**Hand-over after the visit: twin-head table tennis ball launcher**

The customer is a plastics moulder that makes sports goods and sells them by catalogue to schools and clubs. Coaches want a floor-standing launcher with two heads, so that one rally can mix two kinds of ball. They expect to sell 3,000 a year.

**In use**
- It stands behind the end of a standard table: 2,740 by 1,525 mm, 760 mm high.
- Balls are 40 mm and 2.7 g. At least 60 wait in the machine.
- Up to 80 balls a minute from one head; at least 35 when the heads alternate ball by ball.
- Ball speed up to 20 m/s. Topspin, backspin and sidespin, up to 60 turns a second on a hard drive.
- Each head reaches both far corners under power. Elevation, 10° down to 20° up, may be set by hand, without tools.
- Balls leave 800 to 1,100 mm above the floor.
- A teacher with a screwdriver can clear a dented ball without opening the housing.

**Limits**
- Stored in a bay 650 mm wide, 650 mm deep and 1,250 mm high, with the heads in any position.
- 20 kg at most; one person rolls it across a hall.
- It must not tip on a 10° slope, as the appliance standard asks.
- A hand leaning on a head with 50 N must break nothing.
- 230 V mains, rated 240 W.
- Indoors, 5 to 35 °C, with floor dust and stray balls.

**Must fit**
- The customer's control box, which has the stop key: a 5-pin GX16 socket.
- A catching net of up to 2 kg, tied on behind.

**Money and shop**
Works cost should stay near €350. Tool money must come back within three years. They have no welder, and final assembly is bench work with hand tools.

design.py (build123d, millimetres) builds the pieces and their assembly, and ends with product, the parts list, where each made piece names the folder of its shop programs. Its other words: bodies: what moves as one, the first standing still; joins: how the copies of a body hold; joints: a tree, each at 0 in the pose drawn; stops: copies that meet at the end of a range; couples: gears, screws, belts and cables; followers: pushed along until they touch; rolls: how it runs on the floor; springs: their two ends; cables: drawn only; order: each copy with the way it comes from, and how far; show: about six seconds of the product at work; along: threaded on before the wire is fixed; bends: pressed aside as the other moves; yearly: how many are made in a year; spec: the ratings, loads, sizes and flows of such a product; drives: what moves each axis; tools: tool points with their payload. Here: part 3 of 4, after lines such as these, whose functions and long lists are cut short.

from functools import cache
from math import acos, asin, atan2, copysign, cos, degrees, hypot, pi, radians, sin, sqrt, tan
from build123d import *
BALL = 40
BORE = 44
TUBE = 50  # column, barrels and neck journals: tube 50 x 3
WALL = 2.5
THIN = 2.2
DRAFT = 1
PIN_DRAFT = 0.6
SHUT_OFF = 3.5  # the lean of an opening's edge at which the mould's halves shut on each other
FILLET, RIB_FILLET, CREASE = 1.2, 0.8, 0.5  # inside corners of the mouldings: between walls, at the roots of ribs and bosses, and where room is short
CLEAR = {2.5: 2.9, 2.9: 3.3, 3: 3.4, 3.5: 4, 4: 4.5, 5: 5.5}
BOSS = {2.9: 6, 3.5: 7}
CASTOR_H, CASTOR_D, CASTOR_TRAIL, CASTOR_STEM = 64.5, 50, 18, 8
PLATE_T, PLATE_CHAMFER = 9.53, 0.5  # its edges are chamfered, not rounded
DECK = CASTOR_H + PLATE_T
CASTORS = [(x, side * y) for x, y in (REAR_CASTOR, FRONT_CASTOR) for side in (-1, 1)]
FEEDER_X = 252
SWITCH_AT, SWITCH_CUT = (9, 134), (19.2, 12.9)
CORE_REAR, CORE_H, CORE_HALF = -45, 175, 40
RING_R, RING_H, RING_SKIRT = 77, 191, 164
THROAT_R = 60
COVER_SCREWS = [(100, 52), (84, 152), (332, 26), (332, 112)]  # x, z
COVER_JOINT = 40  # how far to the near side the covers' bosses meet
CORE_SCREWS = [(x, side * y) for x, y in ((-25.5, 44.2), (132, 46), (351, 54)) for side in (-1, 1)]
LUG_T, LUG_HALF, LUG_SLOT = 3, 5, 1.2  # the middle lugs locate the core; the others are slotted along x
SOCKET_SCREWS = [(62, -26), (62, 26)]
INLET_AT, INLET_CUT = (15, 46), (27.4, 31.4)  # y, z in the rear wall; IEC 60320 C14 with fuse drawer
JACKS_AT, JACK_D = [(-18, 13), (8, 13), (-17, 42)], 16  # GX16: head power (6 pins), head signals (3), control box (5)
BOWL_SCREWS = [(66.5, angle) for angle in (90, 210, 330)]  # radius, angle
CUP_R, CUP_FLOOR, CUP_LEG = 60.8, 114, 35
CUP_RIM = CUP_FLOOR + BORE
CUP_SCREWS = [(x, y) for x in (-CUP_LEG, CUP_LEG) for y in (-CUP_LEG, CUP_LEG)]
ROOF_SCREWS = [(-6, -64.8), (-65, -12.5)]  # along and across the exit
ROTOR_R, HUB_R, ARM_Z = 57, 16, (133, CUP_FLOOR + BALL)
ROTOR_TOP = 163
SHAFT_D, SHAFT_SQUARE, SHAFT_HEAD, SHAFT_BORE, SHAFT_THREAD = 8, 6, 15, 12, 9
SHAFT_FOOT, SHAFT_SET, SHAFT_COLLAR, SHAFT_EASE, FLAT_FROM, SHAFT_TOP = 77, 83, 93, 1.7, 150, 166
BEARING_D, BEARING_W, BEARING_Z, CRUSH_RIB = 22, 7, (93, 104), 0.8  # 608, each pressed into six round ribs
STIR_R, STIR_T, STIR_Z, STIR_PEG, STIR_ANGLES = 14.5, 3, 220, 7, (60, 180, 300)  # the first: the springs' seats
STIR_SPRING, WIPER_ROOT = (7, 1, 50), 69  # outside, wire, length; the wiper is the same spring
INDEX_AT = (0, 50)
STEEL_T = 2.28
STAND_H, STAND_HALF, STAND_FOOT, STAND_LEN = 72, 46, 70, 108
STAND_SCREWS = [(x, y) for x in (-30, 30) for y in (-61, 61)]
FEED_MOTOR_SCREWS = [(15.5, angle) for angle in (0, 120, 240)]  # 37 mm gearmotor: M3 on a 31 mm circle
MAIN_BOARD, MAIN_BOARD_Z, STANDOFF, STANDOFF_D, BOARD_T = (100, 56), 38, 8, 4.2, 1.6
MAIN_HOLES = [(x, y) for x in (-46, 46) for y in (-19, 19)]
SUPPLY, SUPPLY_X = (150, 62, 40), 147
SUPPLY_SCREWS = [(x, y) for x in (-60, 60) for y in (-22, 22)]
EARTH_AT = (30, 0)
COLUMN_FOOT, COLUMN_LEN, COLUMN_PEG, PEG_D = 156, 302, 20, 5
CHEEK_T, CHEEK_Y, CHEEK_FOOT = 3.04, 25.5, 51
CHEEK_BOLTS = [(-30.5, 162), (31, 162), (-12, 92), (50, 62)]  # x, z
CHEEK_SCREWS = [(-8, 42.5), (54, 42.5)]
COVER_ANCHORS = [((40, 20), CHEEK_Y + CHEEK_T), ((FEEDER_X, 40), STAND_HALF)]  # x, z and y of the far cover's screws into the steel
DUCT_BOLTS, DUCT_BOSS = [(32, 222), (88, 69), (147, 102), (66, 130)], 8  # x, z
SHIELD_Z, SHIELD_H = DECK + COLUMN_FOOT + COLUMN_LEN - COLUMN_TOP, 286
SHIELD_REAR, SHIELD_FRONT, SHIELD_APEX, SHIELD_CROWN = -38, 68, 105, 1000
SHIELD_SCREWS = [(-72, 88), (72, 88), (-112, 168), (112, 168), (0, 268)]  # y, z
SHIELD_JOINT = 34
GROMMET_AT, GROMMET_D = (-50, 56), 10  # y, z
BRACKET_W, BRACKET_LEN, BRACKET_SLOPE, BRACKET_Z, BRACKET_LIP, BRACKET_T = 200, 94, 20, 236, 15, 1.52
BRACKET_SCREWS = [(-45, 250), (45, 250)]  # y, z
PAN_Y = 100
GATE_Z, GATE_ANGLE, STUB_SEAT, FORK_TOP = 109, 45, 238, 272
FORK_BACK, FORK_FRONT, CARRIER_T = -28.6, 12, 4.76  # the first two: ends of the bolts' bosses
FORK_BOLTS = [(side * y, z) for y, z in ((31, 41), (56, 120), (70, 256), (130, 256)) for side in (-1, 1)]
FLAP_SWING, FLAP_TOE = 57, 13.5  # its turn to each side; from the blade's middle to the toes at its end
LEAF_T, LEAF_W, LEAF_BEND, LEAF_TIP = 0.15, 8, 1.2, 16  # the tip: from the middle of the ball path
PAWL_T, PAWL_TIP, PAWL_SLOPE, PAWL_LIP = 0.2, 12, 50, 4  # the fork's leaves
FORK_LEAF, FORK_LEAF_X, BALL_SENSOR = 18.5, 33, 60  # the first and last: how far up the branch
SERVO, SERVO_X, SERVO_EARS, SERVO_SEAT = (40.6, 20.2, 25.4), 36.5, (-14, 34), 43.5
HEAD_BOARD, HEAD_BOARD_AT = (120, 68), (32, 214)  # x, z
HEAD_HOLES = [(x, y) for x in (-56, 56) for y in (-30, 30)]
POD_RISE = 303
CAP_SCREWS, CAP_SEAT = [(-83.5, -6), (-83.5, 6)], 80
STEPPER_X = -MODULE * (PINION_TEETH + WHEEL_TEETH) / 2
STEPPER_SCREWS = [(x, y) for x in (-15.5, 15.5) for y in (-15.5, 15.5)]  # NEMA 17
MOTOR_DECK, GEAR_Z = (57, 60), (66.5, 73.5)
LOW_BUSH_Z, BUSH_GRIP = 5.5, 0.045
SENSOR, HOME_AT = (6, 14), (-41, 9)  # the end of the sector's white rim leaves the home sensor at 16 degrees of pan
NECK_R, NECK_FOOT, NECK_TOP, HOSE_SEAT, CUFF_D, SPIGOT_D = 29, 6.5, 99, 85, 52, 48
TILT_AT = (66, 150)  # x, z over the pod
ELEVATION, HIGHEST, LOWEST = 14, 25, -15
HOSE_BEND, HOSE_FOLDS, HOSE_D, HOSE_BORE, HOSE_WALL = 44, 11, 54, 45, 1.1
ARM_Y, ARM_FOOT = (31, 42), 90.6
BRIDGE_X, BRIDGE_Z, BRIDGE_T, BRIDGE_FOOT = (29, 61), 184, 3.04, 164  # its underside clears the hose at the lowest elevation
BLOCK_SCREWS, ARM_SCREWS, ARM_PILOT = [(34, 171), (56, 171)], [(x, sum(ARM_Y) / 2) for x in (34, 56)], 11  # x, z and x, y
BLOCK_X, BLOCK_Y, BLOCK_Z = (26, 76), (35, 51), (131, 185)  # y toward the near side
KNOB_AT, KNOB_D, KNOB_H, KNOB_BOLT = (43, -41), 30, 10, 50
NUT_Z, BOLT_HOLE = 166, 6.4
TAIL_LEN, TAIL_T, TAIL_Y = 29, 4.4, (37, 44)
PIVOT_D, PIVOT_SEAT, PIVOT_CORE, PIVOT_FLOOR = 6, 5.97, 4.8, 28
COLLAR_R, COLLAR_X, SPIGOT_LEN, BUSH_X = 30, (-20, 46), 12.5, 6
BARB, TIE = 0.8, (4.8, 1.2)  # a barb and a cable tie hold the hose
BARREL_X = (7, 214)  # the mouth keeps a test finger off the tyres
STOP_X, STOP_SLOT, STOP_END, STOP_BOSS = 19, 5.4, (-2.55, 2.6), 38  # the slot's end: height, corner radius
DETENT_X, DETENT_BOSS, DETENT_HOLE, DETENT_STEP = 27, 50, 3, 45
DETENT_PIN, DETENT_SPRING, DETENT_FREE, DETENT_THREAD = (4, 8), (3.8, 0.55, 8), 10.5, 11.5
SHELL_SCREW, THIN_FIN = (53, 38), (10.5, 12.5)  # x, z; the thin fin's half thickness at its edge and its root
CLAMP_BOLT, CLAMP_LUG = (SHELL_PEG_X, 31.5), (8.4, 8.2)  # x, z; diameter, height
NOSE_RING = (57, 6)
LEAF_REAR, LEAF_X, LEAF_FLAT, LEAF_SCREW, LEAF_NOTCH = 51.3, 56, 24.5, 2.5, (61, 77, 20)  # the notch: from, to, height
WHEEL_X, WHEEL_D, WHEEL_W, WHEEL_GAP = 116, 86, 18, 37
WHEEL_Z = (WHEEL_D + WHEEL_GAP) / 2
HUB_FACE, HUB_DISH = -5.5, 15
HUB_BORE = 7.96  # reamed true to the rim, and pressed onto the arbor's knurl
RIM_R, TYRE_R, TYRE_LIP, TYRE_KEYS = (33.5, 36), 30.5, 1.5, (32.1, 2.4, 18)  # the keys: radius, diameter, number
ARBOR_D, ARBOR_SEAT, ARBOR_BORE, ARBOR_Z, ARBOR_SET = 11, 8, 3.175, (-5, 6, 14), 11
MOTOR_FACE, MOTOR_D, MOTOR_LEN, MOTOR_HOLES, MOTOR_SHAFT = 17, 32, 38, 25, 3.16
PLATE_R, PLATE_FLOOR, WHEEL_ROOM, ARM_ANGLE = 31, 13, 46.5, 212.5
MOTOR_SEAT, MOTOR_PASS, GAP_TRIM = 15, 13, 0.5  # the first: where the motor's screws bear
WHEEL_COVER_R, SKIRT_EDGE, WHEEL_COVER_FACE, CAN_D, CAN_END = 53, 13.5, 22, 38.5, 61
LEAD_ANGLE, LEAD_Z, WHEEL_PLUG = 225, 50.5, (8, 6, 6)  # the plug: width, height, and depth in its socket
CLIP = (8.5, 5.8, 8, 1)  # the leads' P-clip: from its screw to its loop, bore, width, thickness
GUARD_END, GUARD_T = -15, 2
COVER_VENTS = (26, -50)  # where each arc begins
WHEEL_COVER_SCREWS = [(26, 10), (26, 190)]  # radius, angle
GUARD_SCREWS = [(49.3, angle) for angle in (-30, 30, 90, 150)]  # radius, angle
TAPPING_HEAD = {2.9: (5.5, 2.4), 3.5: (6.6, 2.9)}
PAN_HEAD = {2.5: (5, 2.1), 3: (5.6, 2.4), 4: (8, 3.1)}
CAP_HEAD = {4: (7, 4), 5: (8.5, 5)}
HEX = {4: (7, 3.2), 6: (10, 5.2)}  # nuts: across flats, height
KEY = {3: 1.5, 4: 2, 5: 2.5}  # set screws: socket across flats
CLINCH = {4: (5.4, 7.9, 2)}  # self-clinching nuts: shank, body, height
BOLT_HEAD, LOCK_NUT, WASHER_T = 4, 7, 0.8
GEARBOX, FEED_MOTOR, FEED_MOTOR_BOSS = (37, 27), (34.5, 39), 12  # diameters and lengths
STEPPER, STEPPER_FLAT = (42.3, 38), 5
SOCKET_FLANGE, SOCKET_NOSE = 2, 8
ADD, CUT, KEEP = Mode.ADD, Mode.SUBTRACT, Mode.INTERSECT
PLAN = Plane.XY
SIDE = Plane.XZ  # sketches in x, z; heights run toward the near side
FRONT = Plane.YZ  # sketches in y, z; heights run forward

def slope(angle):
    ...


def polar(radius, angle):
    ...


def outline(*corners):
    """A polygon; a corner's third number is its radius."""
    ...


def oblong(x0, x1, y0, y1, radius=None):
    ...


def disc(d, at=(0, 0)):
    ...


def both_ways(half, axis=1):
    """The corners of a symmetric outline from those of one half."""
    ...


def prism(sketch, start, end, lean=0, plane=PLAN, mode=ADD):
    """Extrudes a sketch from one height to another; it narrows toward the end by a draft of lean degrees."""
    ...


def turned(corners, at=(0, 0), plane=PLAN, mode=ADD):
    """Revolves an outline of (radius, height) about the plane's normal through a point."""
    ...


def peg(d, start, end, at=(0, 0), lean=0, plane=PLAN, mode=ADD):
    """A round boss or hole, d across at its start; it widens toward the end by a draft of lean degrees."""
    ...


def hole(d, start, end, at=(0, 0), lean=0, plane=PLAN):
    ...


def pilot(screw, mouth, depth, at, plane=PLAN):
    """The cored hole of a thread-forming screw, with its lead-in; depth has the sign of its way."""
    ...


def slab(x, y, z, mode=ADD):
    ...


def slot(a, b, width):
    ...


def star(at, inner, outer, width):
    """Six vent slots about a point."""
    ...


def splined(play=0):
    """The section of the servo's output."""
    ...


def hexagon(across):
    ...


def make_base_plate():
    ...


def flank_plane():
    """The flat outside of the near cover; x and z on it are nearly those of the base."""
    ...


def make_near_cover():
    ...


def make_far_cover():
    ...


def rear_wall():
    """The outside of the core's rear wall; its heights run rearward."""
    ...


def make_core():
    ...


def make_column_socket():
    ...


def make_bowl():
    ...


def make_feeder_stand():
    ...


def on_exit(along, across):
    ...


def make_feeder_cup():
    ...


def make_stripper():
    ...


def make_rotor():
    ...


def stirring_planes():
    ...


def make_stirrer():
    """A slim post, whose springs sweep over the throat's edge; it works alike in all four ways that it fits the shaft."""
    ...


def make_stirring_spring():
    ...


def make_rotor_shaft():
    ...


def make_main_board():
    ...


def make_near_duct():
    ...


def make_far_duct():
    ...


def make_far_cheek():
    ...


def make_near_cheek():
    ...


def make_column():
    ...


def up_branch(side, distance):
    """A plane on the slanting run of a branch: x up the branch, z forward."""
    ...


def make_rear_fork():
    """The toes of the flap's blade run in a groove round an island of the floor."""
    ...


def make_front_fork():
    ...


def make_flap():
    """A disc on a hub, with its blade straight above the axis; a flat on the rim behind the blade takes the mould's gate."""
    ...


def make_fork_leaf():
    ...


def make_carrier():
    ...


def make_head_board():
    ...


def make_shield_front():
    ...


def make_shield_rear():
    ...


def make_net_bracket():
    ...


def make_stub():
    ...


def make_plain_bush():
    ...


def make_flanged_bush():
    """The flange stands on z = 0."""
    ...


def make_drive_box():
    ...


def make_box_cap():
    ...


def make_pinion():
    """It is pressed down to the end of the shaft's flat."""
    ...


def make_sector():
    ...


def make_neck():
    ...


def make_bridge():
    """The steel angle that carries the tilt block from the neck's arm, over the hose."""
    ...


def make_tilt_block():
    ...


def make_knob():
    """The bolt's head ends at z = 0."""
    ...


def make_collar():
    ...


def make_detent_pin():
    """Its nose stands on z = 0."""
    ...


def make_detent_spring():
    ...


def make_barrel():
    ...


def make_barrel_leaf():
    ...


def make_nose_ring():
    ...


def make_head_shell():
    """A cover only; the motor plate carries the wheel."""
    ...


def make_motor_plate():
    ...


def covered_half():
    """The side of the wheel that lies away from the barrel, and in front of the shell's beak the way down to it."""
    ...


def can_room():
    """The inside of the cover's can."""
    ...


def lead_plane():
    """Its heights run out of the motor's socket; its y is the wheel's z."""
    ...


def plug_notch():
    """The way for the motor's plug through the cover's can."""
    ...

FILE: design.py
def make_wheel_cover():
    """It lies on the motor plate's rim; a rib runs in from each of the guard's screws."""
    face, r, can = WHEEL_COVER_FACE, WHEEL_COVER_R, CAN_D / 2
    under = face - WALL
    with BuildPart() as cover:
        turned([(0, under), (r - THIN, under, FILLET), (r - THIN + 0.1, SKIRT_EDGE), (r, SKIRT_EDGE), (r - 0.2, face, 2), (0, face)])
        add(covered_half(), mode=KEEP)
        peg(2 * (PLATE_R + 2), under, face)
        turned([(0, face), (can + 2.5, face), (can + 2.4, face + 3), (can, face + 5), (can - 0.4, CAN_END, 3), (0, CAN_END)])
        for n in range(8):
            prism(slot(polar(can - 1.5, 22.5 + 45 * n), polar(can - 0.6, 22.5 + 45 * n), 3), face, CAN_END - 8, PIN_DRAFT)
        for radius, angle in GUARD_SCREWS:
            peg(BOSS[2.9], SKIRT_EDGE, under, polar(radius, angle), PIN_DRAFT)
            prism(slot(polar(PLATE_R + 1.6, angle), polar(radius, angle), 1.8), under, SKIRT_EDGE, PIN_DRAFT)
            hole(CLEAR[2.9], SKIRT_EDGE, face, polar(radius, angle), PIN_DRAFT)
        add(can_room(), mode=CUT)
        prism(star((0, 0), 4, 12, 1.8), CAN_END - 3, CAN_END, mode=CUT)
        add(plug_notch(), mode=CUT)
        for screw in WHEEL_COVER_SCREWS:
            hole(CLEAR[3], under, face, polar(*screw))
        for start in COVER_VENTS:
            with BuildSketch() as arc:
                SlotArc(CenterArc((0, 0), WHEEL_COVER_SCREWS[0][0], start, 44, mode=Mode.PRIVATE), 3)
            prism(arc.sketch, under, face, mode=CUT)
    return cover.part


@cache
def guard_body(inset):
    top, r = SKIRT_EDGE, WHEEL_COVER_R - inset
    with BuildPart() as body:
        turned([(0, top), (r, top), (r - 0.4, GUARD_END + inset, 4 - inset), (0, GUARD_END + inset)])
    return body.part


def guarded_half():
    """The same for the guard; behind, only its flat face runs down, beside the shells and the clamp."""
    with BuildPart() as half:
        prism(outline((-70, -0.5), (-46, -0.5), (-46, -14), (-26, -33), (-26, -40.5), (28, -40.5), (36.5, -35.5), (70, -35.5), (70, 70), (-70, 70)), SKIRT_EDGE, GUARD_END - 1, SHUT_OFF)
    return half.part


def make_guard():
    """Its rim lies on the cover's skirt."""
    with BuildPart() as guard:
        add(guard_body(0))
        with BuildPart(mode=CUT):
            add(guard_body(GUARD_T))
            for screw in GUARD_SCREWS:
                peg(5.4, SKIRT_EDGE, GUARD_END, polar(*screw), PIN_DRAFT, mode=CUT)
        add(guarded_half(), mode=KEEP)
        for screw in GUARD_SCREWS:
            pilot(2.9, SKIRT_EDGE, -10, polar(*screw))
            hole(2.2, SKIRT_EDGE - 12, GUARD_END, polar(*screw), PIN_DRAFT)
    return guard.part


def make_arbor():
    (end, shoulder, top), r, seat, bore = ARBOR_Z, ARBOR_D / 2, ARBOR_SEAT / 2, ARBOR_BORE / 2
    with BuildPart() as arbor:
        turned([(bore, end), (seat - 0.5, end), (seat, end + 0.5), (seat, shoulder, 0.2), (r, shoulder), (r, top - 0.4), (r - 0.4, top), (bore + 0.3, top), (bore, top - 0.3)])
        hole(3, 0, r, (0, ARBOR_SET), plane=FRONT)
        hole(2.5, -r, 0, (0, ARBOR_SET), plane=FRONT)
    return arbor.part


@cache
def wheel_hub_blank():
    """The hub as it is moulded; its bore is cored small."""
    half, (inner, outer), top, bore = WHEEL_W / 2, RIM_R, ARBOR_Z[1], HUB_BORE / 2
    inside, edge = WALL - half, half - TYRE_LIP
    radius, d, keys = TYRE_KEYS
    with BuildPart() as hub:
        turned([(bore - 0.5, HUB_FACE), (HUB_DISH - 1.5, HUB_FACE, FILLET), (HUB_DISH, -half), (TYRE_R - 0.1, -half), (TYRE_R, -edge), (outer - 0.2, -edge), (outer, edge), (inner + 0.2, edge),
                (inner, WALL - edge, FILLET), (TYRE_R - 1, WALL - edge), (TYRE_R - 2.5, inside, FILLET), (HUB_DISH + 1.8, inside, FILLET), (HUB_DISH + 0.3, HUB_FACE + WALL),
                (bore + 2.8, HUB_FACE + WALL, FILLET), (bore + 2.6, top), (bore + 0.5, top), (bore - 0.3, top - 0.8)])
        for angle in range(0, 360, 60):
            prism(slot(polar(bore + 2, angle), polar(inner + 0.6, angle), 1.6), HUB_FACE + 0.5, 2, PIN_DRAFT)
            prism(slot(polar(HUB_DISH + 1, angle), polar(TYRE_R - 1.2, angle), 1.6), inside - 0.5, HUB_FACE + 0.5)
        for n in range(keys):
            hole(d, -edge, WALL + FILLET - edge, polar(radius, (n + 0.5) * 360 / keys), DRAFT)
    return hub.part


@cache
def make_wheel_hub():
    with BuildPart() as hub:
        add(wheel_hub_blank())
        hole(HUB_BORE, HUB_FACE, ARBOR_Z[1])
    return hub.part


def make_tyre():
    """A nylon-bonding TPE of 40 Shore A, which grips a ball with some 28 N. It wraps the rim, and closes on itself through the hub's holes."""
    half, outer = WHEEL_W / 2, WHEEL_D / 2
    with BuildPart() as tyre:
        turned([(TYRE_R - 0.1, -half), (outer, -half, 1.5), (outer, half, 1.5), (TYRE_R + 0.2, half), (TYRE_R, WALL + TYRE_LIP - half), (TYRE_R, TYRE_LIP - half)])
        add(make_wheel_hub(), mode=CUT)
    return tyre.part


# ---------------------------------------------------------------- Standard parts


def shank(d, length):
    tip = 0.12 * d
    turned([(0, -length), (d / 2 - tip, -length), (d / 2, tip - length), (d / 2, 0), (0, 0)])


def crossed_head(across, height):
    r = across / 2
    turned([(0, 0), (r, 0), (r, 0.5 * height), (0.62 * r, height), (0, height)])
    for angle in (0, 90):
        prism(oblong(-0.5 * r, 0.5 * r, -0.35, 0.35), 0.4 * height, height, plane=PLAN.rotated((0, 0, angle)), mode=CUT)


def make_tapping_screw(d, length):
    with BuildPart() as screw:
        turned([(0, -length), (0.1 * d, -length), (d / 2, 0.8 * d - length), (d / 2, 0), (0, 0)])
        crossed_head(*TAPPING_HEAD[d])
    return screw.part


def make_pan_screw(d, length):
    with BuildPart() as screw:
        shank(d, length)
        crossed_head(*PAN_HEAD[d])
    return screw.part


def make_cap_screw(d, length):
    across, height = CAP_HEAD[d]
    with BuildPart() as screw:
        shank(d, length)
        turned([(0, 0), (across / 2, 0), (across / 2, 0.9 * height), (0.45 * across, height), (0, height)])
        prism(hexagon(d - 1), 0.45 * height, height, mode=CUT)
    return screw.part


def make_button_screw(length):
    """M4."""
    with BuildPart() as screw:
        shank(4, length)
        turned([(0, 0), (3.8, 0), (3.8, 0.3), (3.45, 0.9), (1.55, 2.2), (0, 2.2)])
        prism(hexagon(2.5), 0.7, 2.2, mode=CUT)
    return screw.part


def make_set_screw(d, length):
    with BuildPart() as screw:
        shank(d, length)
        prism(hexagon(KEY[d]), -0.39 * length, 0, mode=CUT)
    return screw.part


def make_hex_bolt(d, length):
    with BuildPart() as bolt:
        shank(d, length)
        prism(hexagon(HEX[d][0]), 0, BOLT_HEAD)
    return bolt.part


def make_nut(d, across, height):
    corner = across / sqrt(3)
    ease = (corner - across / 2) * slope(38)
    with BuildPart() as nut:
        prism(hexagon(across), 0, height)
        turned([(d / 2, 0), (across / 2 - 0.05, 0), (corner + 0.05, ease), (corner + 0.05, height - ease), (across / 2 - 0.05, height), (d / 2, height)], mode=KEEP)
    return nut.part


def make_ring(bore, outside, length):
    """A washer, a spacer, a standoff or one ring of a bearing."""
    with BuildPart() as ring:
        peg(outside, 0, length)
        hole(bore, 0, length)
    return ring.part


def make_clinch_nut(d):
    neck, body, height = CLINCH[d]
    with BuildPart() as nut:
        turned([(d / 2, -0.9), (neck / 2, -0.9), (neck / 2, 0), (body / 2, 0), (body / 2, height), (d / 2, height)])
    return nut.part


def make_lock_nut():
    """M6, with a nylon insert."""
    height = HEX[6][1]
    with BuildPart() as nut:
        add(make_nut(6, *HEX[6]))
        turned([(3, height), (4.7, height), (4, LOCK_NUT), (3, LOCK_NUT)])
    return nut.part


def make_earth_lug():
    with BuildPart() as lug:
        peg(9, 0, WASHER_T)
        prism(oblong(-8, 8, -2, 2, 1), 0, WASHER_T)
        hole(4.3, 0, WASHER_T)
    return lug.part


def make_dowel(d, length):
    r, end = d / 2, 0.1 * d
    with BuildPart() as pin:
        turned([(0, 0), (r - end, 0), (r, end), (r, length - end), (r - end, length), (0, length)])
    return pin.part


def make_rocker_switch():
    with BuildPart() as switch:
        slab((-9.5, 9.5), (-6.35, 6.35), (-11, 0))
        slab((-10.5, 10.5), (-7.5, 7.5), (0, 2))
        prism(outline((-8.3, 2), (8.3, 2), (8.3, 5.1), (0, 3.3), (-8.3, 3.1)), -5, 5, plane=SIDE)
        for x in (-3.5, 3.5):
            slab((x - 0.4, x + 0.4), (-2.4, 2.4), (-17.1, -11))
    return switch.part


# ---------------------------------------------------------------- Bought units


def make_castor_stem():
    """The hexagon bears on the plate's underside at z = 0."""
    with BuildPart() as stem:
        turned([(0, -20), (3.5, -20), (3.5, 0), (CASTOR_STEM / 2, 0), (CASTOR_STEM / 2, 8), (3, 9), (0, 9)])
        prism(hexagon(13), -4, 0)
    return stem.part


def castor_axle():
    return -CASTOR_TRAIL, CASTOR_D / 2 - CASTOR_H


def make_castor_hood():
    (x, z), r = castor_axle(), CASTOR_D / 2
    with BuildPart() as hood:
        turned([(0, -22), (r + 2.5, -22, 2), (r + 2.5, 22, 2), (0, 22)], (x, z), SIDE)
        prism(outline((x - 40, z + 8), (x + 40, z - 4), (x + 40, 0), (x - 40, 0)), -30, 30, plane=SIDE, mode=KEEP)
        peg(CASTOR_D - 14, -4.5, 4.5, (x, z), plane=SIDE)
        turned([(0, -4), (9, -4, 1.5), (10.5, z + 2), (0, z + 2)])
        prism(outline((x - 22, z + 9), (x - 35, z + 7, 1), (x - 35, z + 11, 1), (x - 20, z + 16)), -8, 8, plane=SIDE)
        for side in (-1, 1):
            hole(CASTOR_D + 1.6, side * 4.5, side * 23, (x, z), plane=SIDE)
        hole(6.1, -5, 5, (x, z), plane=SIDE)
        hole(7.1, -20.5, 0)
    return hood.part


def make_castor_wheel():
    r = CASTOR_D / 2
    half = [(3, 4.7), (r, 4.7, 1.5), (r, 22, 3), (r - 7, 22), (r - 8, 20), (7, 20), (6, 22), (0, 22)]
    with BuildPart() as wheel:
        turned([*half, *[(c[0], -c[1], *c[2:]) for c in reversed(half)]], plane=SIDE)
    return wheel.part


def make_power_supply():
    """Mains terminals at the -x end, the output at the +x end."""
    length, width, height = SUPPLY
    with BuildPart() as supply:
        slab((-length / 2, length / 2), (-width / 2, width / 2), (0, height))
        for side in (-1, 1):
            slab(sorted((side * (length / 2 - 9), side * length / 2)), (-18, 18), (18, height), CUT)
        for x in range(-56, 57, 8):
            prism(slot((x, -22), (x, 22), 3.5), height - 1, height, mode=CUT)
        for at in SUPPLY_SCREWS:
            hole(3, 0, 4, at)
    return supply.part


def make_mains_inlet():
    """IEC 60320 C14, snap-in, with a fuse drawer; the panel's face is z = 0."""
    w, h = (size / 2 - 0.1 for size in INLET_CUT)
    with BuildPart() as inlet:
        prism(oblong(-w, w, -h, h, 1.2), -20, 0)
        prism(oblong(-w - 1.7, w + 1.7, -h - 1.5, h + 1.5, 2), 0, 2.5)
        prism(outline(*both_ways([(w - 1, -WALL - 0.1), (w + 0.6, -WALL - 0.1), (w - 1, -14)], 0)), -4, 4, plane=SIDE)
        prism(outline(*both_ways([(12.2, -3, 2), (12.2, 8), (7.2, 13.3)], 0)), -13, 2.5, mode=CUT)
        prism(oblong(-11, 11, -13.5, -6.5, 1), 2, 2.5, mode=CUT)
        for x, y in ((-7, 3), (0, 7), (7, 3)):
            slab((x - 1, x + 1), (y - 2, y + 2), (-13, 0))
            slab((x - 0.4, x + 0.4), (y - 2.4, y + 2.4), (-27, -20))
    return inlet.part


def make_round_socket():
    """GX16; the panel's face is z = 0."""
    r = JACK_D / 2
    with BuildPart() as socket:
        turned([(0, -8), (5, -8), (5, -7), (r, -7), (r, 0), (9.5, 0), (9.5, SOCKET_FLANGE), (r, SOCKET_FLANGE), (r, SOCKET_NOSE), (6.2, SOCKET_NOSE), (6.2, 0), (0, 0)])
    return socket.part


def make_round_plug():
    """GX16, as it sits on its socket."""
    r, start = JACK_D / 2, SOCKET_FLANGE + 1
    with BuildPart() as plug:
        turned([(0, 0.5), (6.1, 0.5), (6.1, SOCKET_NOSE), (r, SOCKET_NOSE), (r, start), (9.2, start), (9.2, 12), (7.5, 12), (7.5, 24), (5.5, 28), (5.5, 35), (0, 35)])
    return plug.part


def make_dust_cap():
    r, start = JACK_D / 2, SOCKET_FLANGE + 1
    with BuildPart() as cap:
        turned([(0, SOCKET_NOSE), (r, SOCKET_NOSE), (r, start), (9.2, start), (9.2, 10, 1), (0, 10)])
    return cap.part


def make_grommet():
    r, bore = GROMMET_D / 2, 3
    with BuildPart() as grommet:
        turned([(bore, -WALL - 2), (r + 2, -WALL - 2, 1), (r + 2, -WALL), (r, -WALL), (r, 0), (r + 2, 0), (r + 2, 2, 1), (bore + 1.5, 2), (bore + 1, 8), (bore, 8)])
    return grommet.part


def make_sensor():
    """Its window is at z = 0 and looks up."""
    d, length = SENSOR
    with BuildPart() as sensor:
        turned([(0, -length), (d / 2 - 0.4, -length), (d / 2, 0.4 - length), (d / 2, -0.4), (d / 2 - 0.4, 0), (2, 0), (2, -0.2), (0, -0.2)])
    return sensor.part


def make_feed_motor():
    """The gearbox's face is z = 0."""
    (box, box_len), (can, can_len) = GEARBOX, FEED_MOTOR
    with BuildPart() as motor:
        turned([(3.03, -4), (3.03, 6), (FEED_MOTOR_BOSS / 2, 6), (FEED_MOTOR_BOSS / 2, 0), (box / 2, 0), (box / 2, -box_len), (can / 2, -box_len), (can / 2, -box_len - can_len, 1.5), (0, -box_len - can_len), (0, -4)])
        for screw in FEED_MOTOR_SCREWS:
            hole(3, -6, 0, polar(*screw))
    return motor.part


def motor_shaft(d, flat, start, flat_from, end):
    with BuildPart() as shaft:
        turned([(0, start), (d / 2, start), (d / 2, end - 0.3), (d / 2 - 0.3, end), (0, end)])
        slab((flat, d), (-d, d), (flat_from, end), CUT)
    return shaft.part


def make_feed_motor_shaft():
    return motor_shaft(6, 2.5, -4, 8, 18)


def make_stepper():
    """NEMA 17; its face is z = 0."""
    side, length = STEPPER
    a = side / 2
    with BuildPart() as motor:
        for start, end, corner in ((0, -9, 3), (-9, 9 - length, 5.5), (9 - length, -length, 3)):
            prism(outline(*both_ways([(-a, a - corner), (corner - a, a), (a - corner, a), (a, a - corner)])), start, end)
        peg(22, 0, 2)
        hole(5.06, -6, 2)
        for at in STEPPER_SCREWS:
            hole(3, -4.5, 0, at)
    return motor.part


def make_stepper_shaft():
    return motor_shaft(5, 2, -6, STEPPER_FLAT, 21)


def make_servo():
    """The output's axis is z, and the case's top is z = 0; it lies along +y."""
    length, width, height = SERVO
    middle, ears = sum(SERVO_EARS) / 2, SERVO_X - SERVO_SEAT
    with BuildPart() as servo:
        prism(oblong(-width / 2, width / 2, middle - length / 2, middle + length / 2, 1.5), 0, -height)
        prism(oblong(-9, 9, SERVO_EARS[0] - 3.5, SERVO_EARS[1] + 3.5, 2), ears, ears - 2.5)
        for y in SERVO_EARS:
            hole(CLEAR[2.9], ears, ears - 2.5, (0, y))
        hole(6.06, -3, 0)
    return servo.part


def make_servo_output():
    with BuildPart() as output:
        peg(6, -3, 0.3)
        prism(splined(), 0.3, 4.8)
    return output.part


def plug_barbs(play):
    """The outline of a wheel plug with its two latches, in its plan."""
    (width, _, depth), r = WHEEL_PLUG, MOTOR_D / 2
    half = width / 2 + play
    return outline(*both_ways([(r - depth - play, half), (r - 2 + play, half + 0.5), (r - 2 + play, half), (r + 5, half)]))

def make_wheel_motor():
    """Its end cap has a keyed socket."""
    r, end, (_, height, _) = MOTOR_D / 2, MOTOR_FACE + MOTOR_LEN, WHEEL_PLUG
    with BuildPart() as motor:
        turned([(0, MOTOR_FACE - 2.5), (5, MOTOR_FACE - 2.5), (5, MOTOR_FACE), (r, MOTOR_FACE, 1), (r, end), (5, end), (5, end + 2), (0, end + 2)])
        hole(MOTOR_SHAFT + 0.06, MOTOR_FACE - 2.5, MOTOR_FACE + 6)
        for x in (-MOTOR_HOLES / 2, MOTOR_HOLES / 2):
            hole(3, MOTOR_FACE, MOTOR_FACE + 5, (x, 0))
        prism(plug_barbs(0.03), LEAD_Z - height / 2, LEAD_Z + height / 2, plane=PLAN.rotated((0, 0, LEAD_ANGLE)), mode=CUT)
    return motor.part


def make_wheel_plug():
    """As it sits in the motor; its boot is moulded onto the lead."""
    r, (_, height, _) = MOTOR_D / 2, WHEEL_PLUG
    with BuildPart() as plug:
        prism(plug_barbs(0), LEAD_Z - height / 2, LEAD_Z + height / 2, plane=PLAN.rotated((0, 0, LEAD_ANGLE)))
        turned([(0, r + 5), (2.6, r + 5), (1.9, r + 12), (0, r + 12)], (0, LEAD_Z), lead_plane())
    return plug.part


def make_lead_clip():
    """A P-clip; its eye lies on z = 0, and its loop is toward +x."""
    reach, bore, width, t = CLIP
    with BuildPart() as clip:
        peg(bore + 2 * t, -width / 2, width / 2, (reach, bore / 2 + t), plane=SIDE)
        prism(outline((-width / 2, -width / 2, 3), (reach, -width / 2), (reach, width / 2), (-width / 2, width / 2, 3)), 0, 2 * t)
        hole(bore, -width / 2, width / 2, (reach, bore / 2 + t), plane=SIDE)
        hole(CLEAR[2.9], 0, 2 * t)
    return clip.part


def make_wheel_motor_shaft():
    with BuildPart() as shaft:
        turned([(0, 3), (MOTOR_SHAFT / 2 - 0.3, 3), (MOTOR_SHAFT / 2, 3.3), (MOTOR_SHAFT / 2, MOTOR_FACE + 6), (0, MOTOR_FACE + 6)])
        slab((1.3, 2), (-2, 2), (3, ARBOR_Z[2] - 1), CUT)
    return shaft.part


def make_hose_cuff():
    return make_ring(SPIGOT_D, CUFF_D, SPIGOT_LEN)


def make_hose():
    """The bellows with its lower cuff, as it lies from the neck to the collar; the upper cuff goes with the collar."""
    start, corner = HOSE_SEAT + SPIGOT_LEN, TILT_AT[1] - TILT_AT[0] * slope(ELEVATION)
    run, rise = polar(COLLAR_X[0], ELEVATION)
    with BuildLine(SIDE, mode=Mode.PRIVATE) as path:
        FilletPolyline((0, start), (0, corner), (TILT_AT[0] + run, TILT_AT[1] + rise), radius=HOSE_BEND)
    way, last = Wire(path.edges()), 2 * HOSE_FOLDS
    levels = [Plane(way.position_at(n / last), (0, 1, 0), way.tangent_at(n / last)) for n in range(last + 1)]
    skins = [(CUFF_D - 0.1, HOSE_BORE + 2 * HOSE_WALL, HOSE_D, ADD), (SPIGOT_D, HOSE_BORE, HOSE_D - 2 * HOSE_WALL, CUT)]
    with BuildPart() as hose:
        for cuff, root, crest, mode in skins:
            loft([(level * disc(cuff if n in (0, last) else root if n % 2 else crest)).face() for n, level in enumerate(levels)], ruled=True, mode=mode)
        add(Pos(0, 0, HOSE_SEAT) * make_ring(SPIGOT_D, CUFF_D - 0.1, SPIGOT_LEN))
    return hose.part


def make_hose_tie():
    width, t = TIE
    with BuildPart() as tie:
        add(make_ring(CUFF_D, CUFF_D + 2 * t, width))
        slab((-3, 3), (-CUFF_D / 2 - 4.5, -CUFF_D / 2), (0, width))
    return tie.part


def make_ball():
    with BuildPart() as ball:
        Sphere(BALL / 2)
    return ball.part


# ---------------------------------------------------------------- Places

BASE = Pos(0, 0, DECK)
FEEDER = BASE * Pos(FEEDER_X, 0, 0)
BOWL = FEEDER * Pos(0, 0, RING_H)
SHIELD = Pos(0, 0, SHIELD_Z)
GATE = SHIELD * Pos(0, 0, GATE_Z) * Rot(FLAP_SWING, 0, 0)
PODS = [SHIELD * Pos(0, y, POD_RISE) for y in (-PAN_Y, PAN_Y)]
STEPPERS = [pod * Pos(STEPPER_X, 0, MOTOR_DECK[0]) for pod in PODS]
HEADS = [pod * Pos(TILT_AT[0], 0, TILT_AT[1]) * Rot(0, -ELEVATION, 0) for pod in PODS]
HALVES = [head * Rot(turn, 0, 0) for head in HEADS for turn in (0, 180)]
WHEELS = [half * Pos(WHEEL_X, 0, WHEEL_Z) * Rot(90, 0, 0) for half in HALVES]
SWIVELS = [Pos(x, y, CASTOR_H) for x, y in CASTORS]
AXLES = [swivel * Pos(castor_axle()[0], 0, castor_axle()[1]) for swivel in SWIVELS]


def seat(at, height, plane=PLAN, way=1):
    """A place on a plane whose z runs along the plane's normal, or against it."""
    return plane.location * Pos(*at, height) * Rot(0 if way > 0 else 180, 0, 0)


def screw_tip(elevation):
    """The height over the pod at which the tilt screw's tip bears on the collar's tail."""
    edge = KNOB_AT[0] + copysign(3 - 0.12 * 6, elevation)
    return TILT_AT[1] - (TILT_AT[0] - edge) * slope(elevation) + TAIL_T / 2 / cos(radians(elevation))


def port(y, z):
    return BASE * seat((-y, z), 0, rear_wall())


SET_SCREW_TOP = BORE / 2 + 0.5 + 16
DETENT_NOSE = TUBE / 2 - 1
KNOBS = [pod * Pos(*KNOB_AT, screw_tip(ELEVATION) + KNOB_BOLT) for pod in PODS]
FORK_LEAVES = [SHIELD * seat((0, 0), FORK_LEAF_X, up_branch(side, FORK_LEAF)) for side in (-1, 1)]
BALL_SENSORS = [SHIELD * seat((0, 0), BORE / 2 + 0.3, up_branch(side, BALL_SENSOR), -1) for side in (-1, 1)]
HOME_SENSORS = [pod * seat(HOME_AT, GEAR_Z[1] + 1, way=-1) for pod in PODS]
INDEX_SENSOR = FEEDER * seat(INDEX_AT, CUP_FLOOR - 0.3)
MAIN_BOARD_PLACE = FEEDER * seat((0, MAIN_BOARD_Z), STAND_HALF - STEEL_T + STANDOFF, SIDE)
HEAD_BOARD_PLACE = SHIELD * seat((0, HEAD_BOARD_AT[1]), HEAD_BOARD_AT[0], FRONT)
SERVO_PLACE = SHIELD * seat((0, GATE_Z), SERVO_X, FRONT, -1)
SWITCH_PLACE = BASE * seat(SWITCH_AT, 0, flank_plane())
GROMMET_PLACE = SHIELD * seat(GROMMET_AT, SHIELD_REAR, FRONT, -1)
STIRRING = [*[FEEDER * seat((0, STIR_Z), STIR_R, plane) for plane in stirring_planes()], FEEDER * seat((0, CUP_RIM), WIPER_ROOT, SIDE, -1)]  # the last is the wiper
CLIPS = [HEAD_BOARD_PLACE * seat((x, y), BOARD_T) * Rot(0, 0, 0 if x > 0 else 180) for x, y in HEAD_HOLES if y > 0]
DETENTS = [head * seat((DETENT_X, 0), -DETENT_NOSE, way=-1) for head in HEADS]

# The balls in the bowl, from the lowest up: two have dropped onto the rotor, each of the stirrer's springs pushes two along, and the rest lie on these.
DROPPED = [(*polar(THROAT_R - BALL / 2 - 0.1, angle), ARM_Z[1] + BALL / 2 + 0.05 - RING_H) for angle in (-14, 106)]
STIRRED = [(*polar(50, angle - lead), 21.8) for angle in STIR_ANGLES for lead in (26.7, 74)]
HEAP = [
    (-84, 16.6, 40.1), (-82.6, -23.5, 40.2), (-66.9, 52.8, 40.9), (-58, -61.7, 41.9), (-33.6, 74.6, 46.2), (53.7, 59.8, 48), (51.6, -61.3, 48.2), (74.8, -28.6, 48.3),
    (75.5, 26.1, 48.5), (12.1, 77.2, 50.3), (14.6, -76.6, 50.5), (24.3, -2.4, 52.6), (-10.8, -21.9, 52.6), (-10.8, 18.2, 52.7), (-21.6, -61.7, 58.8), (-92.5, -56, 61.4),
    (23.6, 36.9, 61.4), (-49.5, 23.2, 61.6), (-49.5, -16.9, 61.9), (-100.2, 46, 62.1), (-109.8, -4.3, 62.5), (22.3, -40.3, 65.7), (-69.1, 78.7, 71.5), (-11.6, 53.3, 72.2),
    (88.8, -1.5, 74.3), (51.4, 13.1, 77.8), (78.8, 52.7, 78.4), (77.2, -55, 78.4), (39.3, 79.8, 79.6), (-57.3, -51.5, 80.7), (39.9, -80.5, 81.4), (-121.1, -37.3, 82.4),
    (-76.6, 3.2, 83.5), (-31.4, 86.1, 84.6), (-3.6, -86.2, 84.9), (1.1, -1.9, 85.4), (51.8, -25.5, 88.5), (-21.6, -35.1, 88.9), (-43, -87.2, 92), (-37.6, 3.3, 94.4),
    (37.2, 44.4, 98.4), (4.7, 77.5, 99.7), (-85.9, -31.8, 100.7), (16.1, -55.8, 102.1), (-55.4, 61.1, 104.8), (-10.6, 30.8, 105.3), (31.9, 1.3, 110.8), (-64.7, 23.7, 115.9),
    (-49.4, -27.7, 116.8), (1.2, -22.9, 119.6),
]
BALLS = [*DROPPED, *STIRRED, *HEAP]


def copies(places, piece):
    return [place * piece for place in places]


if __name__ == "__main__":
    tapping = cache(make_tapping_screw)
    pan_screw = cache(make_pan_screw)
    sensor = make_sensor()
    assembly = Compound(
        children=[
            BASE * make_base_plate(),  # Base plate-1
            *copies(SWIVELS, make_castor_stem()),  # Castor stem
            *copies(SWIVELS, make_castor_hood()),  # Castor hood
            *copies(AXLES, make_castor_wheel()),  # Castor wheel
            BASE * Pos(SUPPLY_X, 0, 0) * make_power_supply(),  # Power supply-1
            *[BASE * seat((SUPPLY_X + x, y), -PLATE_T, way=-1) * pan_screw(3, 12) for x, y in SUPPLY_SCREWS],  # Supply screw
            BASE * seat(EARTH_AT, 0) * make_earth_lug(),  # Earth lug-1
            BASE * seat(EARTH_AT, WASHER_T) * pan_screw(4, 8),  # Earth screw-1
            FEEDER * make_feeder_stand(),  # Feeder stand-1
            *[FEEDER * seat(at, STAND_H - STEEL_T, way=-1) * make_clinch_nut(4) for at in CUP_SCREWS],  # Cup nut
            *[FEEDER * seat(at, STEEL_T) * pan_screw(4, 8) for at in STAND_SCREWS],  # Stand screw
            *[MAIN_BOARD_PLACE * seat(at, -STANDOFF) * make_ring(3, STANDOFF_D, STANDOFF) for at in MAIN_HOLES],  # Standoff
            MAIN_BOARD_PLACE * make_main_board(),  # Main board-1
            *[MAIN_BOARD_PLACE * seat(at, BOARD_T) * pan_screw(3, 6) for at in MAIN_HOLES],  # Main board screw
            FEEDER * Pos(0, 0, STAND_H - STEEL_T) * make_feed_motor(),  # Feed motor-1
            FEEDER * Pos(0, 0, STAND_H - STEEL_T) * make_feed_motor_shaft(),  # Feed motor shaft-1
            *[FEEDER * seat(polar(*screw), STAND_H) * pan_screw(3, 6) for screw in FEED_MOTOR_SCREWS],  # Feed motor screw
            FEEDER * make_rotor_shaft(),  # Rotor shaft-1
            FEEDER * seat((0, SHAFT_SET), 2.5 + 5, FRONT) * make_set_screw(4, 5),  # Shaft set screw-1
            FEEDER * make_feeder_cup(),  # Feeder cup-1
            *[FEEDER * seat(at, STAND_H + WALL) * make_cap_screw(4, 8) for at in CUP_SCREWS],  # Cup screw
            *[FEEDER * Pos(0, 0, z) * make_ring(13, BEARING_D, BEARING_W) for z in BEARING_Z],  # Outer ring
            *[FEEDER * Pos(0, 0, z) * make_ring(SHAFT_D, 12.5, BEARING_W) for z in BEARING_Z],  # Inner ring
            FEEDER * Pos(0, 0, BEARING_Z[0] + BEARING_W) * make_ring(8.2, 12, BEARING_Z[1] - BEARING_Z[0] - BEARING_W),  # Bearing spacer-1
            INDEX_SENSOR * sensor,  # Index sensor-1
            FEEDER * make_rotor(),  # Rotor-1
            FEEDER * make_stripper(),  # Stripper-1
            *[FEEDER * seat(on_exit(*screw), CUP_RIM + WALL) * tapping(2.9, 9.5) for screw in ROOF_SCREWS],  # Stripper screw
            FEEDER * make_stirrer(),  # Stirrer-1
            *copies(STIRRING, make_stirring_spring()),  # Stirring spring
            FEEDER * seat((0, 0), ROTOR_TOP + STIR_T) * make_ring(4.3, 9, WASHER_T),  # Rotor washer-1
            FEEDER * seat((0, 0), ROTOR_TOP + STIR_T + WASHER_T) * pan_screw(4, 8),  # Rotor screw-1
            BASE * make_near_duct(),  # Near duct-1
            BASE * make_far_duct(),  # Far duct-1
            *[BASE * seat(at, DUCT_BOSS, SIDE) * make_cap_screw(4, 20) for at in DUCT_BOLTS],  # Duct bolt
            *[BASE * seat(at, -DUCT_BOSS, SIDE, -1) * make_nut(4, *HEX[4]) for at in DUCT_BOLTS],  # Duct nut
            BASE * make_near_cheek(),  # Near cheek-1
            BASE * make_far_cheek(),  # Far cheek-1
            *[BASE * seat(at, -CHEEK_Y - CHEEK_T, SIDE, -1) * make_clinch_nut(4) for at in CHEEK_BOLTS],  # Cheek nut
            *[BASE * seat(at, t - y, SIDE) * make_clinch_nut(4) for (at, y), t in zip(COVER_ANCHORS, (CHEEK_T, STEEL_T))],  # Anchor nut
            *[BASE * seat(at, CHEEK_Y + CHEEK_T, SIDE) * make_cap_screw(4, 60) for at in CHEEK_BOLTS],  # Cheek bolt
            *[BASE * seat((x, side * y), CHEEK_T) * make_cap_screw(5, 12) for x, y in CHEEK_SCREWS for side in (-1, 1)],  # Cheek screw
            BASE * Pos(0, 0, COLUMN_FOOT) * make_column(),  # Column-1
            BASE * make_core(),  # Core-1
            *[BASE * seat(at, LUG_T) * pan_screw(4, 10) for at in CORE_SCREWS],  # Core screw
            BASE * make_column_socket(),  # Column socket-1
            *[BASE * seat(at, CORE_H - WALL, way=-1) * tapping(3.5, 13) for at in SOCKET_SCREWS],  # Socket screw
            port(*INLET_AT) * make_mains_inlet(),  # Mains inlet-1
            port(*JACKS_AT[0]) * make_round_socket(),  # Power socket-1
            port(*JACKS_AT[1]) * make_round_socket(),  # Signal socket-1
            port(*JACKS_AT[2]) * make_round_socket(),  # Control socket-1
            *[port(*at) * seat((0, 0), -WALL, way=-1) * make_nut(JACK_D, 19, 3) for at in JACKS_AT],  # Socket nut
            port(*JACKS_AT[0]) * make_round_plug(),  # Power plug-1
            port(*JACKS_AT[1]) * make_round_plug(),  # Signal plug-1
            port(*JACKS_AT[2]) * make_dust_cap(),  # Dust cap-1
            BASE * make_near_cover(),  # Near cover-1
            BASE * make_far_cover(),  # Far cover-1
            *[BASE * seat(at, COVER_JOINT - WALL, SIDE, -1) * tapping(3.5, 16) for at in COVER_SCREWS],  # Cover screw
            *[BASE * seat(at, -y - WALL, SIDE, -1) * make_cap_screw(4, 8) for at, y in COVER_ANCHORS],  # Anchor screw
            SWITCH_PLACE * make_rocker_switch(),  # Mains switch-1
            BOWL * make_bowl(),  # Bowl-1
            *[BOWL * seat(polar(*screw), WALL) * tapping(3.5, 13) for screw in BOWL_SCREWS],  # Bowl screw
            *copies([BOWL * Pos(*at) for at in BALLS], make_ball()),  # Ball
            SHIELD * make_rear_fork(),  # Rear fork-1
            SHIELD * make_front_fork(),  # Front fork-1
            SHIELD * make_carrier(),  # Carrier-1
            *[SHIELD * seat(at, FORK_FRONT, FRONT) * make_cap_screw(4, 45) for at in FORK_BOLTS],  # Fork bolt
            GATE * make_flap(),  # Flap-1
            SERVO_PLACE * make_servo(),  # Gate servo-1
            GATE * seat((0, 0), SERVO_X, FRONT, -1) * make_servo_output(),  # Servo output-1
            *[SHIELD * seat((0, GATE_Z - z), SERVO_SEAT + 2.5, FRONT) * tapping(2.9, 9.5) for z in SERVO_EARS],  # Servo screw
            *copies(FORK_LEAVES, make_fork_leaf()),  # Fork leaf
            *[leaf * Pos(0, 0, PAWL_T) * tapping(2.9, 6.5) for leaf in FORK_LEAVES],  # Fork leaf screw
            *copies(BALL_SENSORS, sensor),  # Ball sensor
            HEAD_BOARD_PLACE * make_head_board(),  # Head board-1
            *copies(CLIPS, make_lead_clip()),  # Lead clip
            *[HEAD_BOARD_PLACE * seat((x, y), BOARD_T + (2 * CLIP[3] if y > 0 else 0)) * tapping(2.9, 9.5) for x, y in HEAD_HOLES],  # Head board screw
            SHIELD * make_shield_front(),  # Shield front-1
            SHIELD * make_shield_rear(),  # Shield rear-1
            *[SHIELD * seat(at, SHIELD_JOINT - WALL, FRONT, -1) * tapping(3.5, 16) for at in SHIELD_SCREWS],  # Shield screw
            GROMMET_PLACE * make_grommet(),  # Grommet-1
            SHIELD * make_net_bracket(),  # Net bracket-1
            *[SHIELD * seat(at, SHIELD_REAR - BRACKET_T, FRONT, -1) * make_button_screw(12) for at in BRACKET_SCREWS],  # Bracket screw
            *copies(PODS, make_stub()),  # Stub
            *copies([*[pod * Pos(0, 0, LOW_BUSH_Z) for pod in PODS], *[head * seat((0, 0), BUSH_X, FRONT) for head in HEADS]], make_plain_bush()),  # Plain bush
            *copies([*[pod * Pos(0, 0, MOTOR_DECK[1]) for pod in PODS], *[head * seat((0, 0), COLLAR_X[1], FRONT) for head in HEADS]], make_flanged_bush()),  # Flanged bush
            *copies(STEPPERS, make_stepper()),  # Pan stepper
            *copies(STEPPERS, make_stepper_shaft()),  # Stepper shaft
            *[pod * seat((STEPPER_X + x, y), MOTOR_DECK[1]) * pan_screw(3, 6) for pod in PODS for x, y in STEPPER_SCREWS],  # Stepper screw
            *copies([pod * Pos(STEPPER_X, 0, 0) for pod in PODS], make_pinion()),  # Pinion
            *copies(PODS, make_sector()),  # Sector
            *copies(PODS, make_drive_box()),  # Drive box
            *copies(PODS, make_box_cap()),  # Box cap
            *[pod * seat(at, MOTOR_DECK[0] - WALL, way=-1) * tapping(3.5, 38) for pod in PODS for at in CAP_SCREWS],  # Cap screw
            *copies(HOME_SENSORS, sensor),  # Home sensor
            *copies(PODS, make_neck()),  # Neck
            *copies(PODS, make_hose()),  # Hose
            *copies([head * seat((0, 0), COLLAR_X[0], FRONT) for head in HEADS], make_hose_cuff()),  # Hose cuff
            *copies([head * seat((0, 0), COLLAR_X[0] + 6, FRONT) for head in HEADS], make_hose_tie()),  # Hose tie
            *copies(PODS, make_tilt_block()),  # Tilt block
            *copies(PODS, make_bridge()),  # Bridge
            *[pod * seat(at, BLOCK_Y[0] - BRIDGE_T, SIDE, -1) * tapping(3.5, 13) for pod in PODS for at in BLOCK_SCREWS],  # Block screw
            *[pod * seat(at, BRIDGE_Z + BRIDGE_T) * tapping(3.5, 13) for pod in PODS for at in ARM_SCREWS],  # Bridge screw
            *[pod * seat(KNOB_AT, NUT_Z) * Rot(0, 0, 30) * make_lock_nut() for pod in PODS],  # Tilt nut
            *copies(KNOBS, make_hex_bolt(6, KNOB_BOLT)),  # Tilt screw
            *copies([knob * Pos(0, 0, BOLT_HEAD) for knob in KNOBS], make_knob()),  # Knob
            *copies(HEADS, make_collar()),  # Collar
            *[head * seat((0, 0), -ARM_Y[1], SIDE) * make_dowel(PIVOT_D, 18) for head in HEADS],  # Arm pin
            *[head * seat((0, 0), BLOCK_Y[1] - 22, SIDE) * make_dowel(PIVOT_D, 20) for head in HEADS],  # Block pin
            *[head * seat((STOP_X, 0), SET_SCREW_TOP) * make_set_screw(5, 16) for head in HEADS],  # Roll stop
            *copies(DETENTS, make_detent_pin()),  # Detent pin
            *copies([pin * Pos(0, 0, DETENT_PIN[1]) for pin in DETENTS], make_detent_spring()),  # Detent spring
            *[head * seat((DETENT_X, 0), -DETENT_BOSS, way=-1) * make_set_screw(5, 10) for head in HEADS],  # Detent screw
            *copies(HEADS, make_barrel()),  # Barrel
            *copies([head * seat((LEAF_X, 0), LEAF_FLAT) for head in HEADS], make_barrel_leaf()),  # Barrel leaf
            *[head * seat((LEAF_X, 0), LEAF_FLAT + LEAF_T) * pan_screw(LEAF_SCREW, 3) for head in HEADS],  # Barrel leaf screw
            *copies([head * seat((0, 0), BARREL_X[1] - NOSE_RING[1], FRONT) for head in HEADS], make_nose_ring()),  # Nose ring
            *copies(HALVES, make_head_shell()),  # Head shell
            *[half * seat((SHELL_SCREW[0], -SHELL_SCREW[1]), WALL - MOTOR_FACE, SIDE) * tapping(2.9, 9.5) for half in HALVES],  # Shell screw
            *copies(HALVES, make_motor_plate()),  # Motor plate
            *[half * seat(CLAMP_BOLT, MOTOR_FACE, SIDE) * make_cap_screw(4, 25) for half in HALVES],  # Clamp bolt
            *copies(WHEELS, make_wheel_motor()),  # Wheel motor
            *copies(WHEELS, make_wheel_motor_shaft()),  # Wheel motor shaft
            *[wheel * seat((side * MOTOR_HOLES / 2, 0), MOTOR_SEAT, way=-1) * pan_screw(3, 5) for wheel in WHEELS for side in (-1, 1)],  # Wheel motor screw
            *copies(WHEELS, make_wheel_plug()),  # Wheel plug
            *copies(WHEELS, make_arbor()),  # Arbor
            *[wheel * seat((0, ARBOR_SET), 1.3 + 4, FRONT) * make_set_screw(3, 4) for wheel in WHEELS],  # Arbor screw
            *copies(WHEELS, make_wheel_hub()),  # Wheel hub
            *copies(WHEELS, make_tyre()),  # Tyre
            *copies(WHEELS, make_wheel_cover()),  # Wheel cover
            *[wheel * seat(polar(*screw), WHEEL_COVER_FACE) * pan_screw(3, 8) for wheel in WHEELS for screw in WHEEL_COVER_SCREWS],  # Wheel cover screw
            *copies(WHEELS, make_guard()),  # Guard
            *[wheel * seat(polar(*screw), WHEEL_COVER_FACE) * tapping(2.9, 16) for wheel in WHEELS for screw in GUARD_SCREWS],  # Guard screw
        ]
    )


# ---------------------------------------------------------------- Product

GOLD, DARK, SLATE, BLACK = "#bfb28c paint", "#2b2620 plastic", "#30373d plastic", "black plastic"
SIDES = list(enumerate(("near", "far"), 1))
LAUNCH = [(2 * n - 2 + k, f"{side} {level} wheel") for n, side in SIDES for k, level in ((1, "upper"), (2, "lower"))]
UP, DOWN, NEAR, FAR, AHEAD, BEHIND = [0, 0, 1], [0, 0, -1], [0, -1, 0], [0, 1, 0], [1, 0, 0], [-1, 0, 0]


def point(place, *at):
    return [round(v, 3) for v in (place * Pos(*at)).position] if at else point(place, 0, 0, 0)


def way(place, *direction):
    return [round(v, 5) for v in (place * Pos(*direction)).position - place.position]


def named(piece, first, last=None):
    return [f"{piece}-{n}" for n in range(first, (last or first) + 1)]


def of(n, *pieces):
    return [f"{piece}-{n}" for piece in pieces]


def share(piece, n, count):
    """The copies of a piece that belong to the n-th of several like units."""
    return named(piece, (n - 1) * count + 1, n * count)


def made(folder, material, finish, **more):
    return {"folder": folder, "material": material, "finish": finish, **more}


def unit(name, finish, grams, material, **more):
    return {"bought": name, "finish": finish, "grams": grams, "material": material, **more}


def thread(d, pitch, start, end, male=False):
    return {"male": male, "d": d, "pitch": pitch, "from": [round(v, 3) for v in start], "to": [round(v, 3) for v in end]}


def tapped(places, start, end):
    return [thread(3, 0.5, (*at, start), (*at, end)) for at in places]


CASTOR = "twin-wheel swivel castor 50 mm with brake, M8 stem, 30 kg"
FEED = "geared DC motor 37 mm, 24 V 10 W, 100:1, with Hall sensors"
STEP = "NEMA 17 stepper motor, 1.2 A, 0.36 N m"
GATE_SERVO = "low-profile servo 5 V, 0.8 N m"
SPIN = "DC motor 24 V 1.45 A, 26 W at 10000 rpm, with ball bearings and a keyed socket"
HOSE = "rubber bellows with two cuffs, bore 45"
EYE = unit("reflective optical sensor 5 V, 6 mm barrel", BLACK, 2, "ABS")
JACKS = {"Power": "6 pins, 5 A each", "Signal": "3 pins, 7 A", "Control": "5 pins, 5 A"}
SOCKET_THREADS = [thread(JACK_D, 1, (0, 0, 0), (0, 0, -7), True), thread(JACK_D, 1, (0, 0, SOCKET_FLANGE), (0, 0, SOCKET_NOSE), True)]
PLUG_THREADS = [thread(JACK_D, 1, (0, 0, SOCKET_FLANGE + 1), (0, 0, SOCKET_NOSE))]
STANDARD = {
    "ISO7045 M2.5x3": ["Barrel leaf screw"],
    "ISO7045 M3x5": ["Wheel motor screw"],
    "ISO7045 M3x6": ["Main board screw", "Feed motor screw", "Stepper screw"],
    "ISO7045 M3x8": ["Wheel cover screw"],
    "ISO7045 M3x12": ["Supply screw"],
    "ISO7045 M4x8": ["Earth screw", "Stand screw", "Rotor screw"],
    "ISO7045 M4x10": ["Core screw"],
    "ISO4762 M4x8": ["Cup screw", "Anchor screw"],
    "ISO4762 M4x20": ["Duct bolt"],
    "ISO4762 M4x25": ["Clamp bolt"],
    "ISO4762 M4x45": ["Fork bolt"],
    "ISO4762 M4x60": ["Cheek bolt"],
    "ISO4762 M5x12": ["Cheek screw"],
    "ISO7380 M4x12": ["Bracket screw"],
    "ISO4017 M6x50": ["Tilt screw"],
    "ISO4026 M3x4": ["Arbor screw"],
    "ISO4026 M4x5": ["Shaft set screw"],
    "ISO4026 M5x10": ["Detent screw"],
    "ISO4026 M5x16": ["Roll stop"],
    "TAPPING 2.9x6.5": ["Fork leaf screw"],
    "TAPPING 2.9x9.5": ["Stripper screw", "Servo screw", "Head board screw", "Shell screw"],
    "TAPPING 2.9x16": ["Guard screw"],
    "TAPPING 3.5x13": ["Socket screw", "Bowl screw", "Block screw", "Bridge screw"],
    "TAPPING 3.5x16": ["Cover screw", "Shield screw"],
    "TAPPING 3.5x38": ["Cap screw"],
    "ISO4032 M4": ["Duct nut"],
    "ISO7040 M6": ["Tilt nut"],
    "CLINCH M4": ["Cup nut", "Cheek nut", "Anchor nut"],
    "ISO7089 M4": ["Rotor washer"],
    "ISO2338 6x20": ["Block pin"],
    "STANDOFF M3x8": ["Standoff"],
    "BEARING 608": ["Outer ring", "Inner ring"],
}

PIECES = {
    "Base plate": made("base_plate", "mild steel S235", "#4a4338 paint"),
    "Core": made("core", "ABS V0", DARK),
    "Column socket": made("column_socket", "ABS", DARK),
    "Near cover": made("near_cover", "ABS V0", GOLD),
    "Far cover": made("far_cover", "ABS V0", GOLD),
    "Bowl": made("bowl", "ABS", GOLD),
    "Feeder stand": made("feeder_stand", "steel DC01", "zinc steel"),
    "Feeder cup": made("feeder_cup", "PA6-GF30", BLACK),
    "Stripper": made("stripper", "acetal (POM)", "white plastic"),
    "Rotor": made("rotor", "PC", "clear"),
    "Stirrer": made("stirrer", "ABS", "white plastic"),
    "Stirring spring": made("stirring_spring", "stainless steel 304", "stainless steel", flexible=True),
    "Rotor shaft": made("rotor_shaft", "stainless steel 303", "stainless steel"),
    "Main board": made("main_board", "FR4", "green plastic"),
    "Near duct": made("near_duct", "PA6-GF30", BLACK),
    "Far duct": made("far_duct", "PA6-GF30", BLACK),
    "Near cheek": made("near_cheek", "mild steel S235", "zinc steel"),
    "Far cheek": made("far_cheek", "mild steel S235", "zinc steel"),
    "Column": made("column", "aluminium 6063-T6", "aluminium"),
    "Rear fork": made("rear_fork", "PA6-GF30", BLACK),
    "Front fork": made("front_fork", "PA6-GF30", BLACK),
    "Carrier": made("carrier", "mild steel S235", "zinc steel"),
    "Flap": made("flap", "acetal (POM)", "white plastic"),
    "Fork leaf": made("fork_leaf", "stainless spring steel 301", "stainless steel", flexible=True),  # the leaves rest unloaded; each ball bends them aside
    "Head board": made("head_board", "FR4", "green plastic"),
    "Shield front": made("shield_front", "ABS", GOLD),
    "Shield rear": made("shield_rear", "ABS", GOLD),
    "Net bracket": made("net_bracket", "steel DC01", "zinc steel"),
    "Stub": made("stub", "PA6-GF30", DARK),
    "Plain bush": made("plain_bush", "acetal (POM)", BLACK),
    "Flanged bush": made("flanged_bush", "acetal (POM)", BLACK),
    "Pinion": made("pinion", "acetal (POM)", "white plastic"),
    "Sector": made("sector", "PA6", "white plastic"),
    "Drive box": made("drive_box", "ABS", GOLD),
    "Box cap": made("box_cap", "ABS", GOLD),
    "Neck": made("neck", "PA6-GF30", BLACK),
    "Tilt block": made("tilt_block", "PA6-GF30", SLATE),
    "Bridge": made("bridge", "mild steel S235", "#30373d paint"),
    "Knob": made("knob", "ABS", "#d8d8d4 plastic"),
    "Collar": made("collar", "PA6-GF30", SLATE),
    "Detent pin": made("detent_pin", "stainless steel 303", "stainless steel"),
    "Detent spring": made("detent_spring", "spring steel", "steel"),
    "Barrel": made("barrel", "aluminium 6061-T6", "aluminium"),
    "Barrel leaf": made("barrel_leaf", "stainless spring steel 301", "stainless steel", flexible=True),
    "Nose ring": made("nose_ring", "PA6-GF30", "#8e8e92 plastic"),
    "Head shell": made("head_shell", "ABS", GOLD),
    "Motor plate": made("motor_plate", "aluminium A380", "#33302f paint"),
    "Arbor": made("arbor", "brass C360", "brass"),
    "Wheel hub": made("wheel_hub", "PA6-GF30", "#14161f plastic"),
    "Tyre": made("tyre", "TPE", "black rubber"),
    "Wheel cover": made("wheel_cover", "ABS", "#14161f plastic"),
    "Guard": made("guard", "PC", "#6f83b5 clear plastic"),
    "Castor stem": unit(CASTOR, "zinc steel", 14, "mild steel S235", threads=[thread(CASTOR_STEM, 1.25, (0, 0, 0), (0, 0, 9), True)]),
    "Castor hood": unit(CASTOR, "#a39a80 plastic", 30, "PA6"),
    "Castor wheel": unit(CASTOR, "#4a4740 plastic", 46, "PA6"),
    "Power supply": unit("enclosed power supply 230 V to 24 V 10 A, 240 W", "aluminium", 520, "aluminium 5052-H32", threads=tapped(SUPPLY_SCREWS, 0, 4)),
    "Mains inlet": unit("IEC C14 snap-in mains inlet 250 V 10 A with 2 A fuse", BLACK, 14, "PA6 V0"),
    "Mains switch": {"bought": "SWITCH rocker", "finish": "#7a1f14 plastic"},
    **{f"{use} socket": unit(f"GX16 panel socket, {pins}", "chrome", 10, "zinc", threads=SOCKET_THREADS) for use, pins in JACKS.items()},
    "Socket nut": unit("GX16 panel nut M16x1", "chrome", 3, "zinc", threads=[thread(JACK_D, 1, (0, 0, 0), (0, 0, 3))]),
    **{f"{use} plug": unit(f"GX16 cable plug, {JACKS[use]}, with cable clamp", BLACK, 16, "zinc", threads=PLUG_THREADS) for use in ("Power", "Signal")},
    "Dust cap": unit("GX16 dust cap", "chrome", 5, "zinc", threads=PLUG_THREADS),
    "Earth lug": unit("toothed earth lug M4 with two tags", "brass", 0.5, "brass C260"),
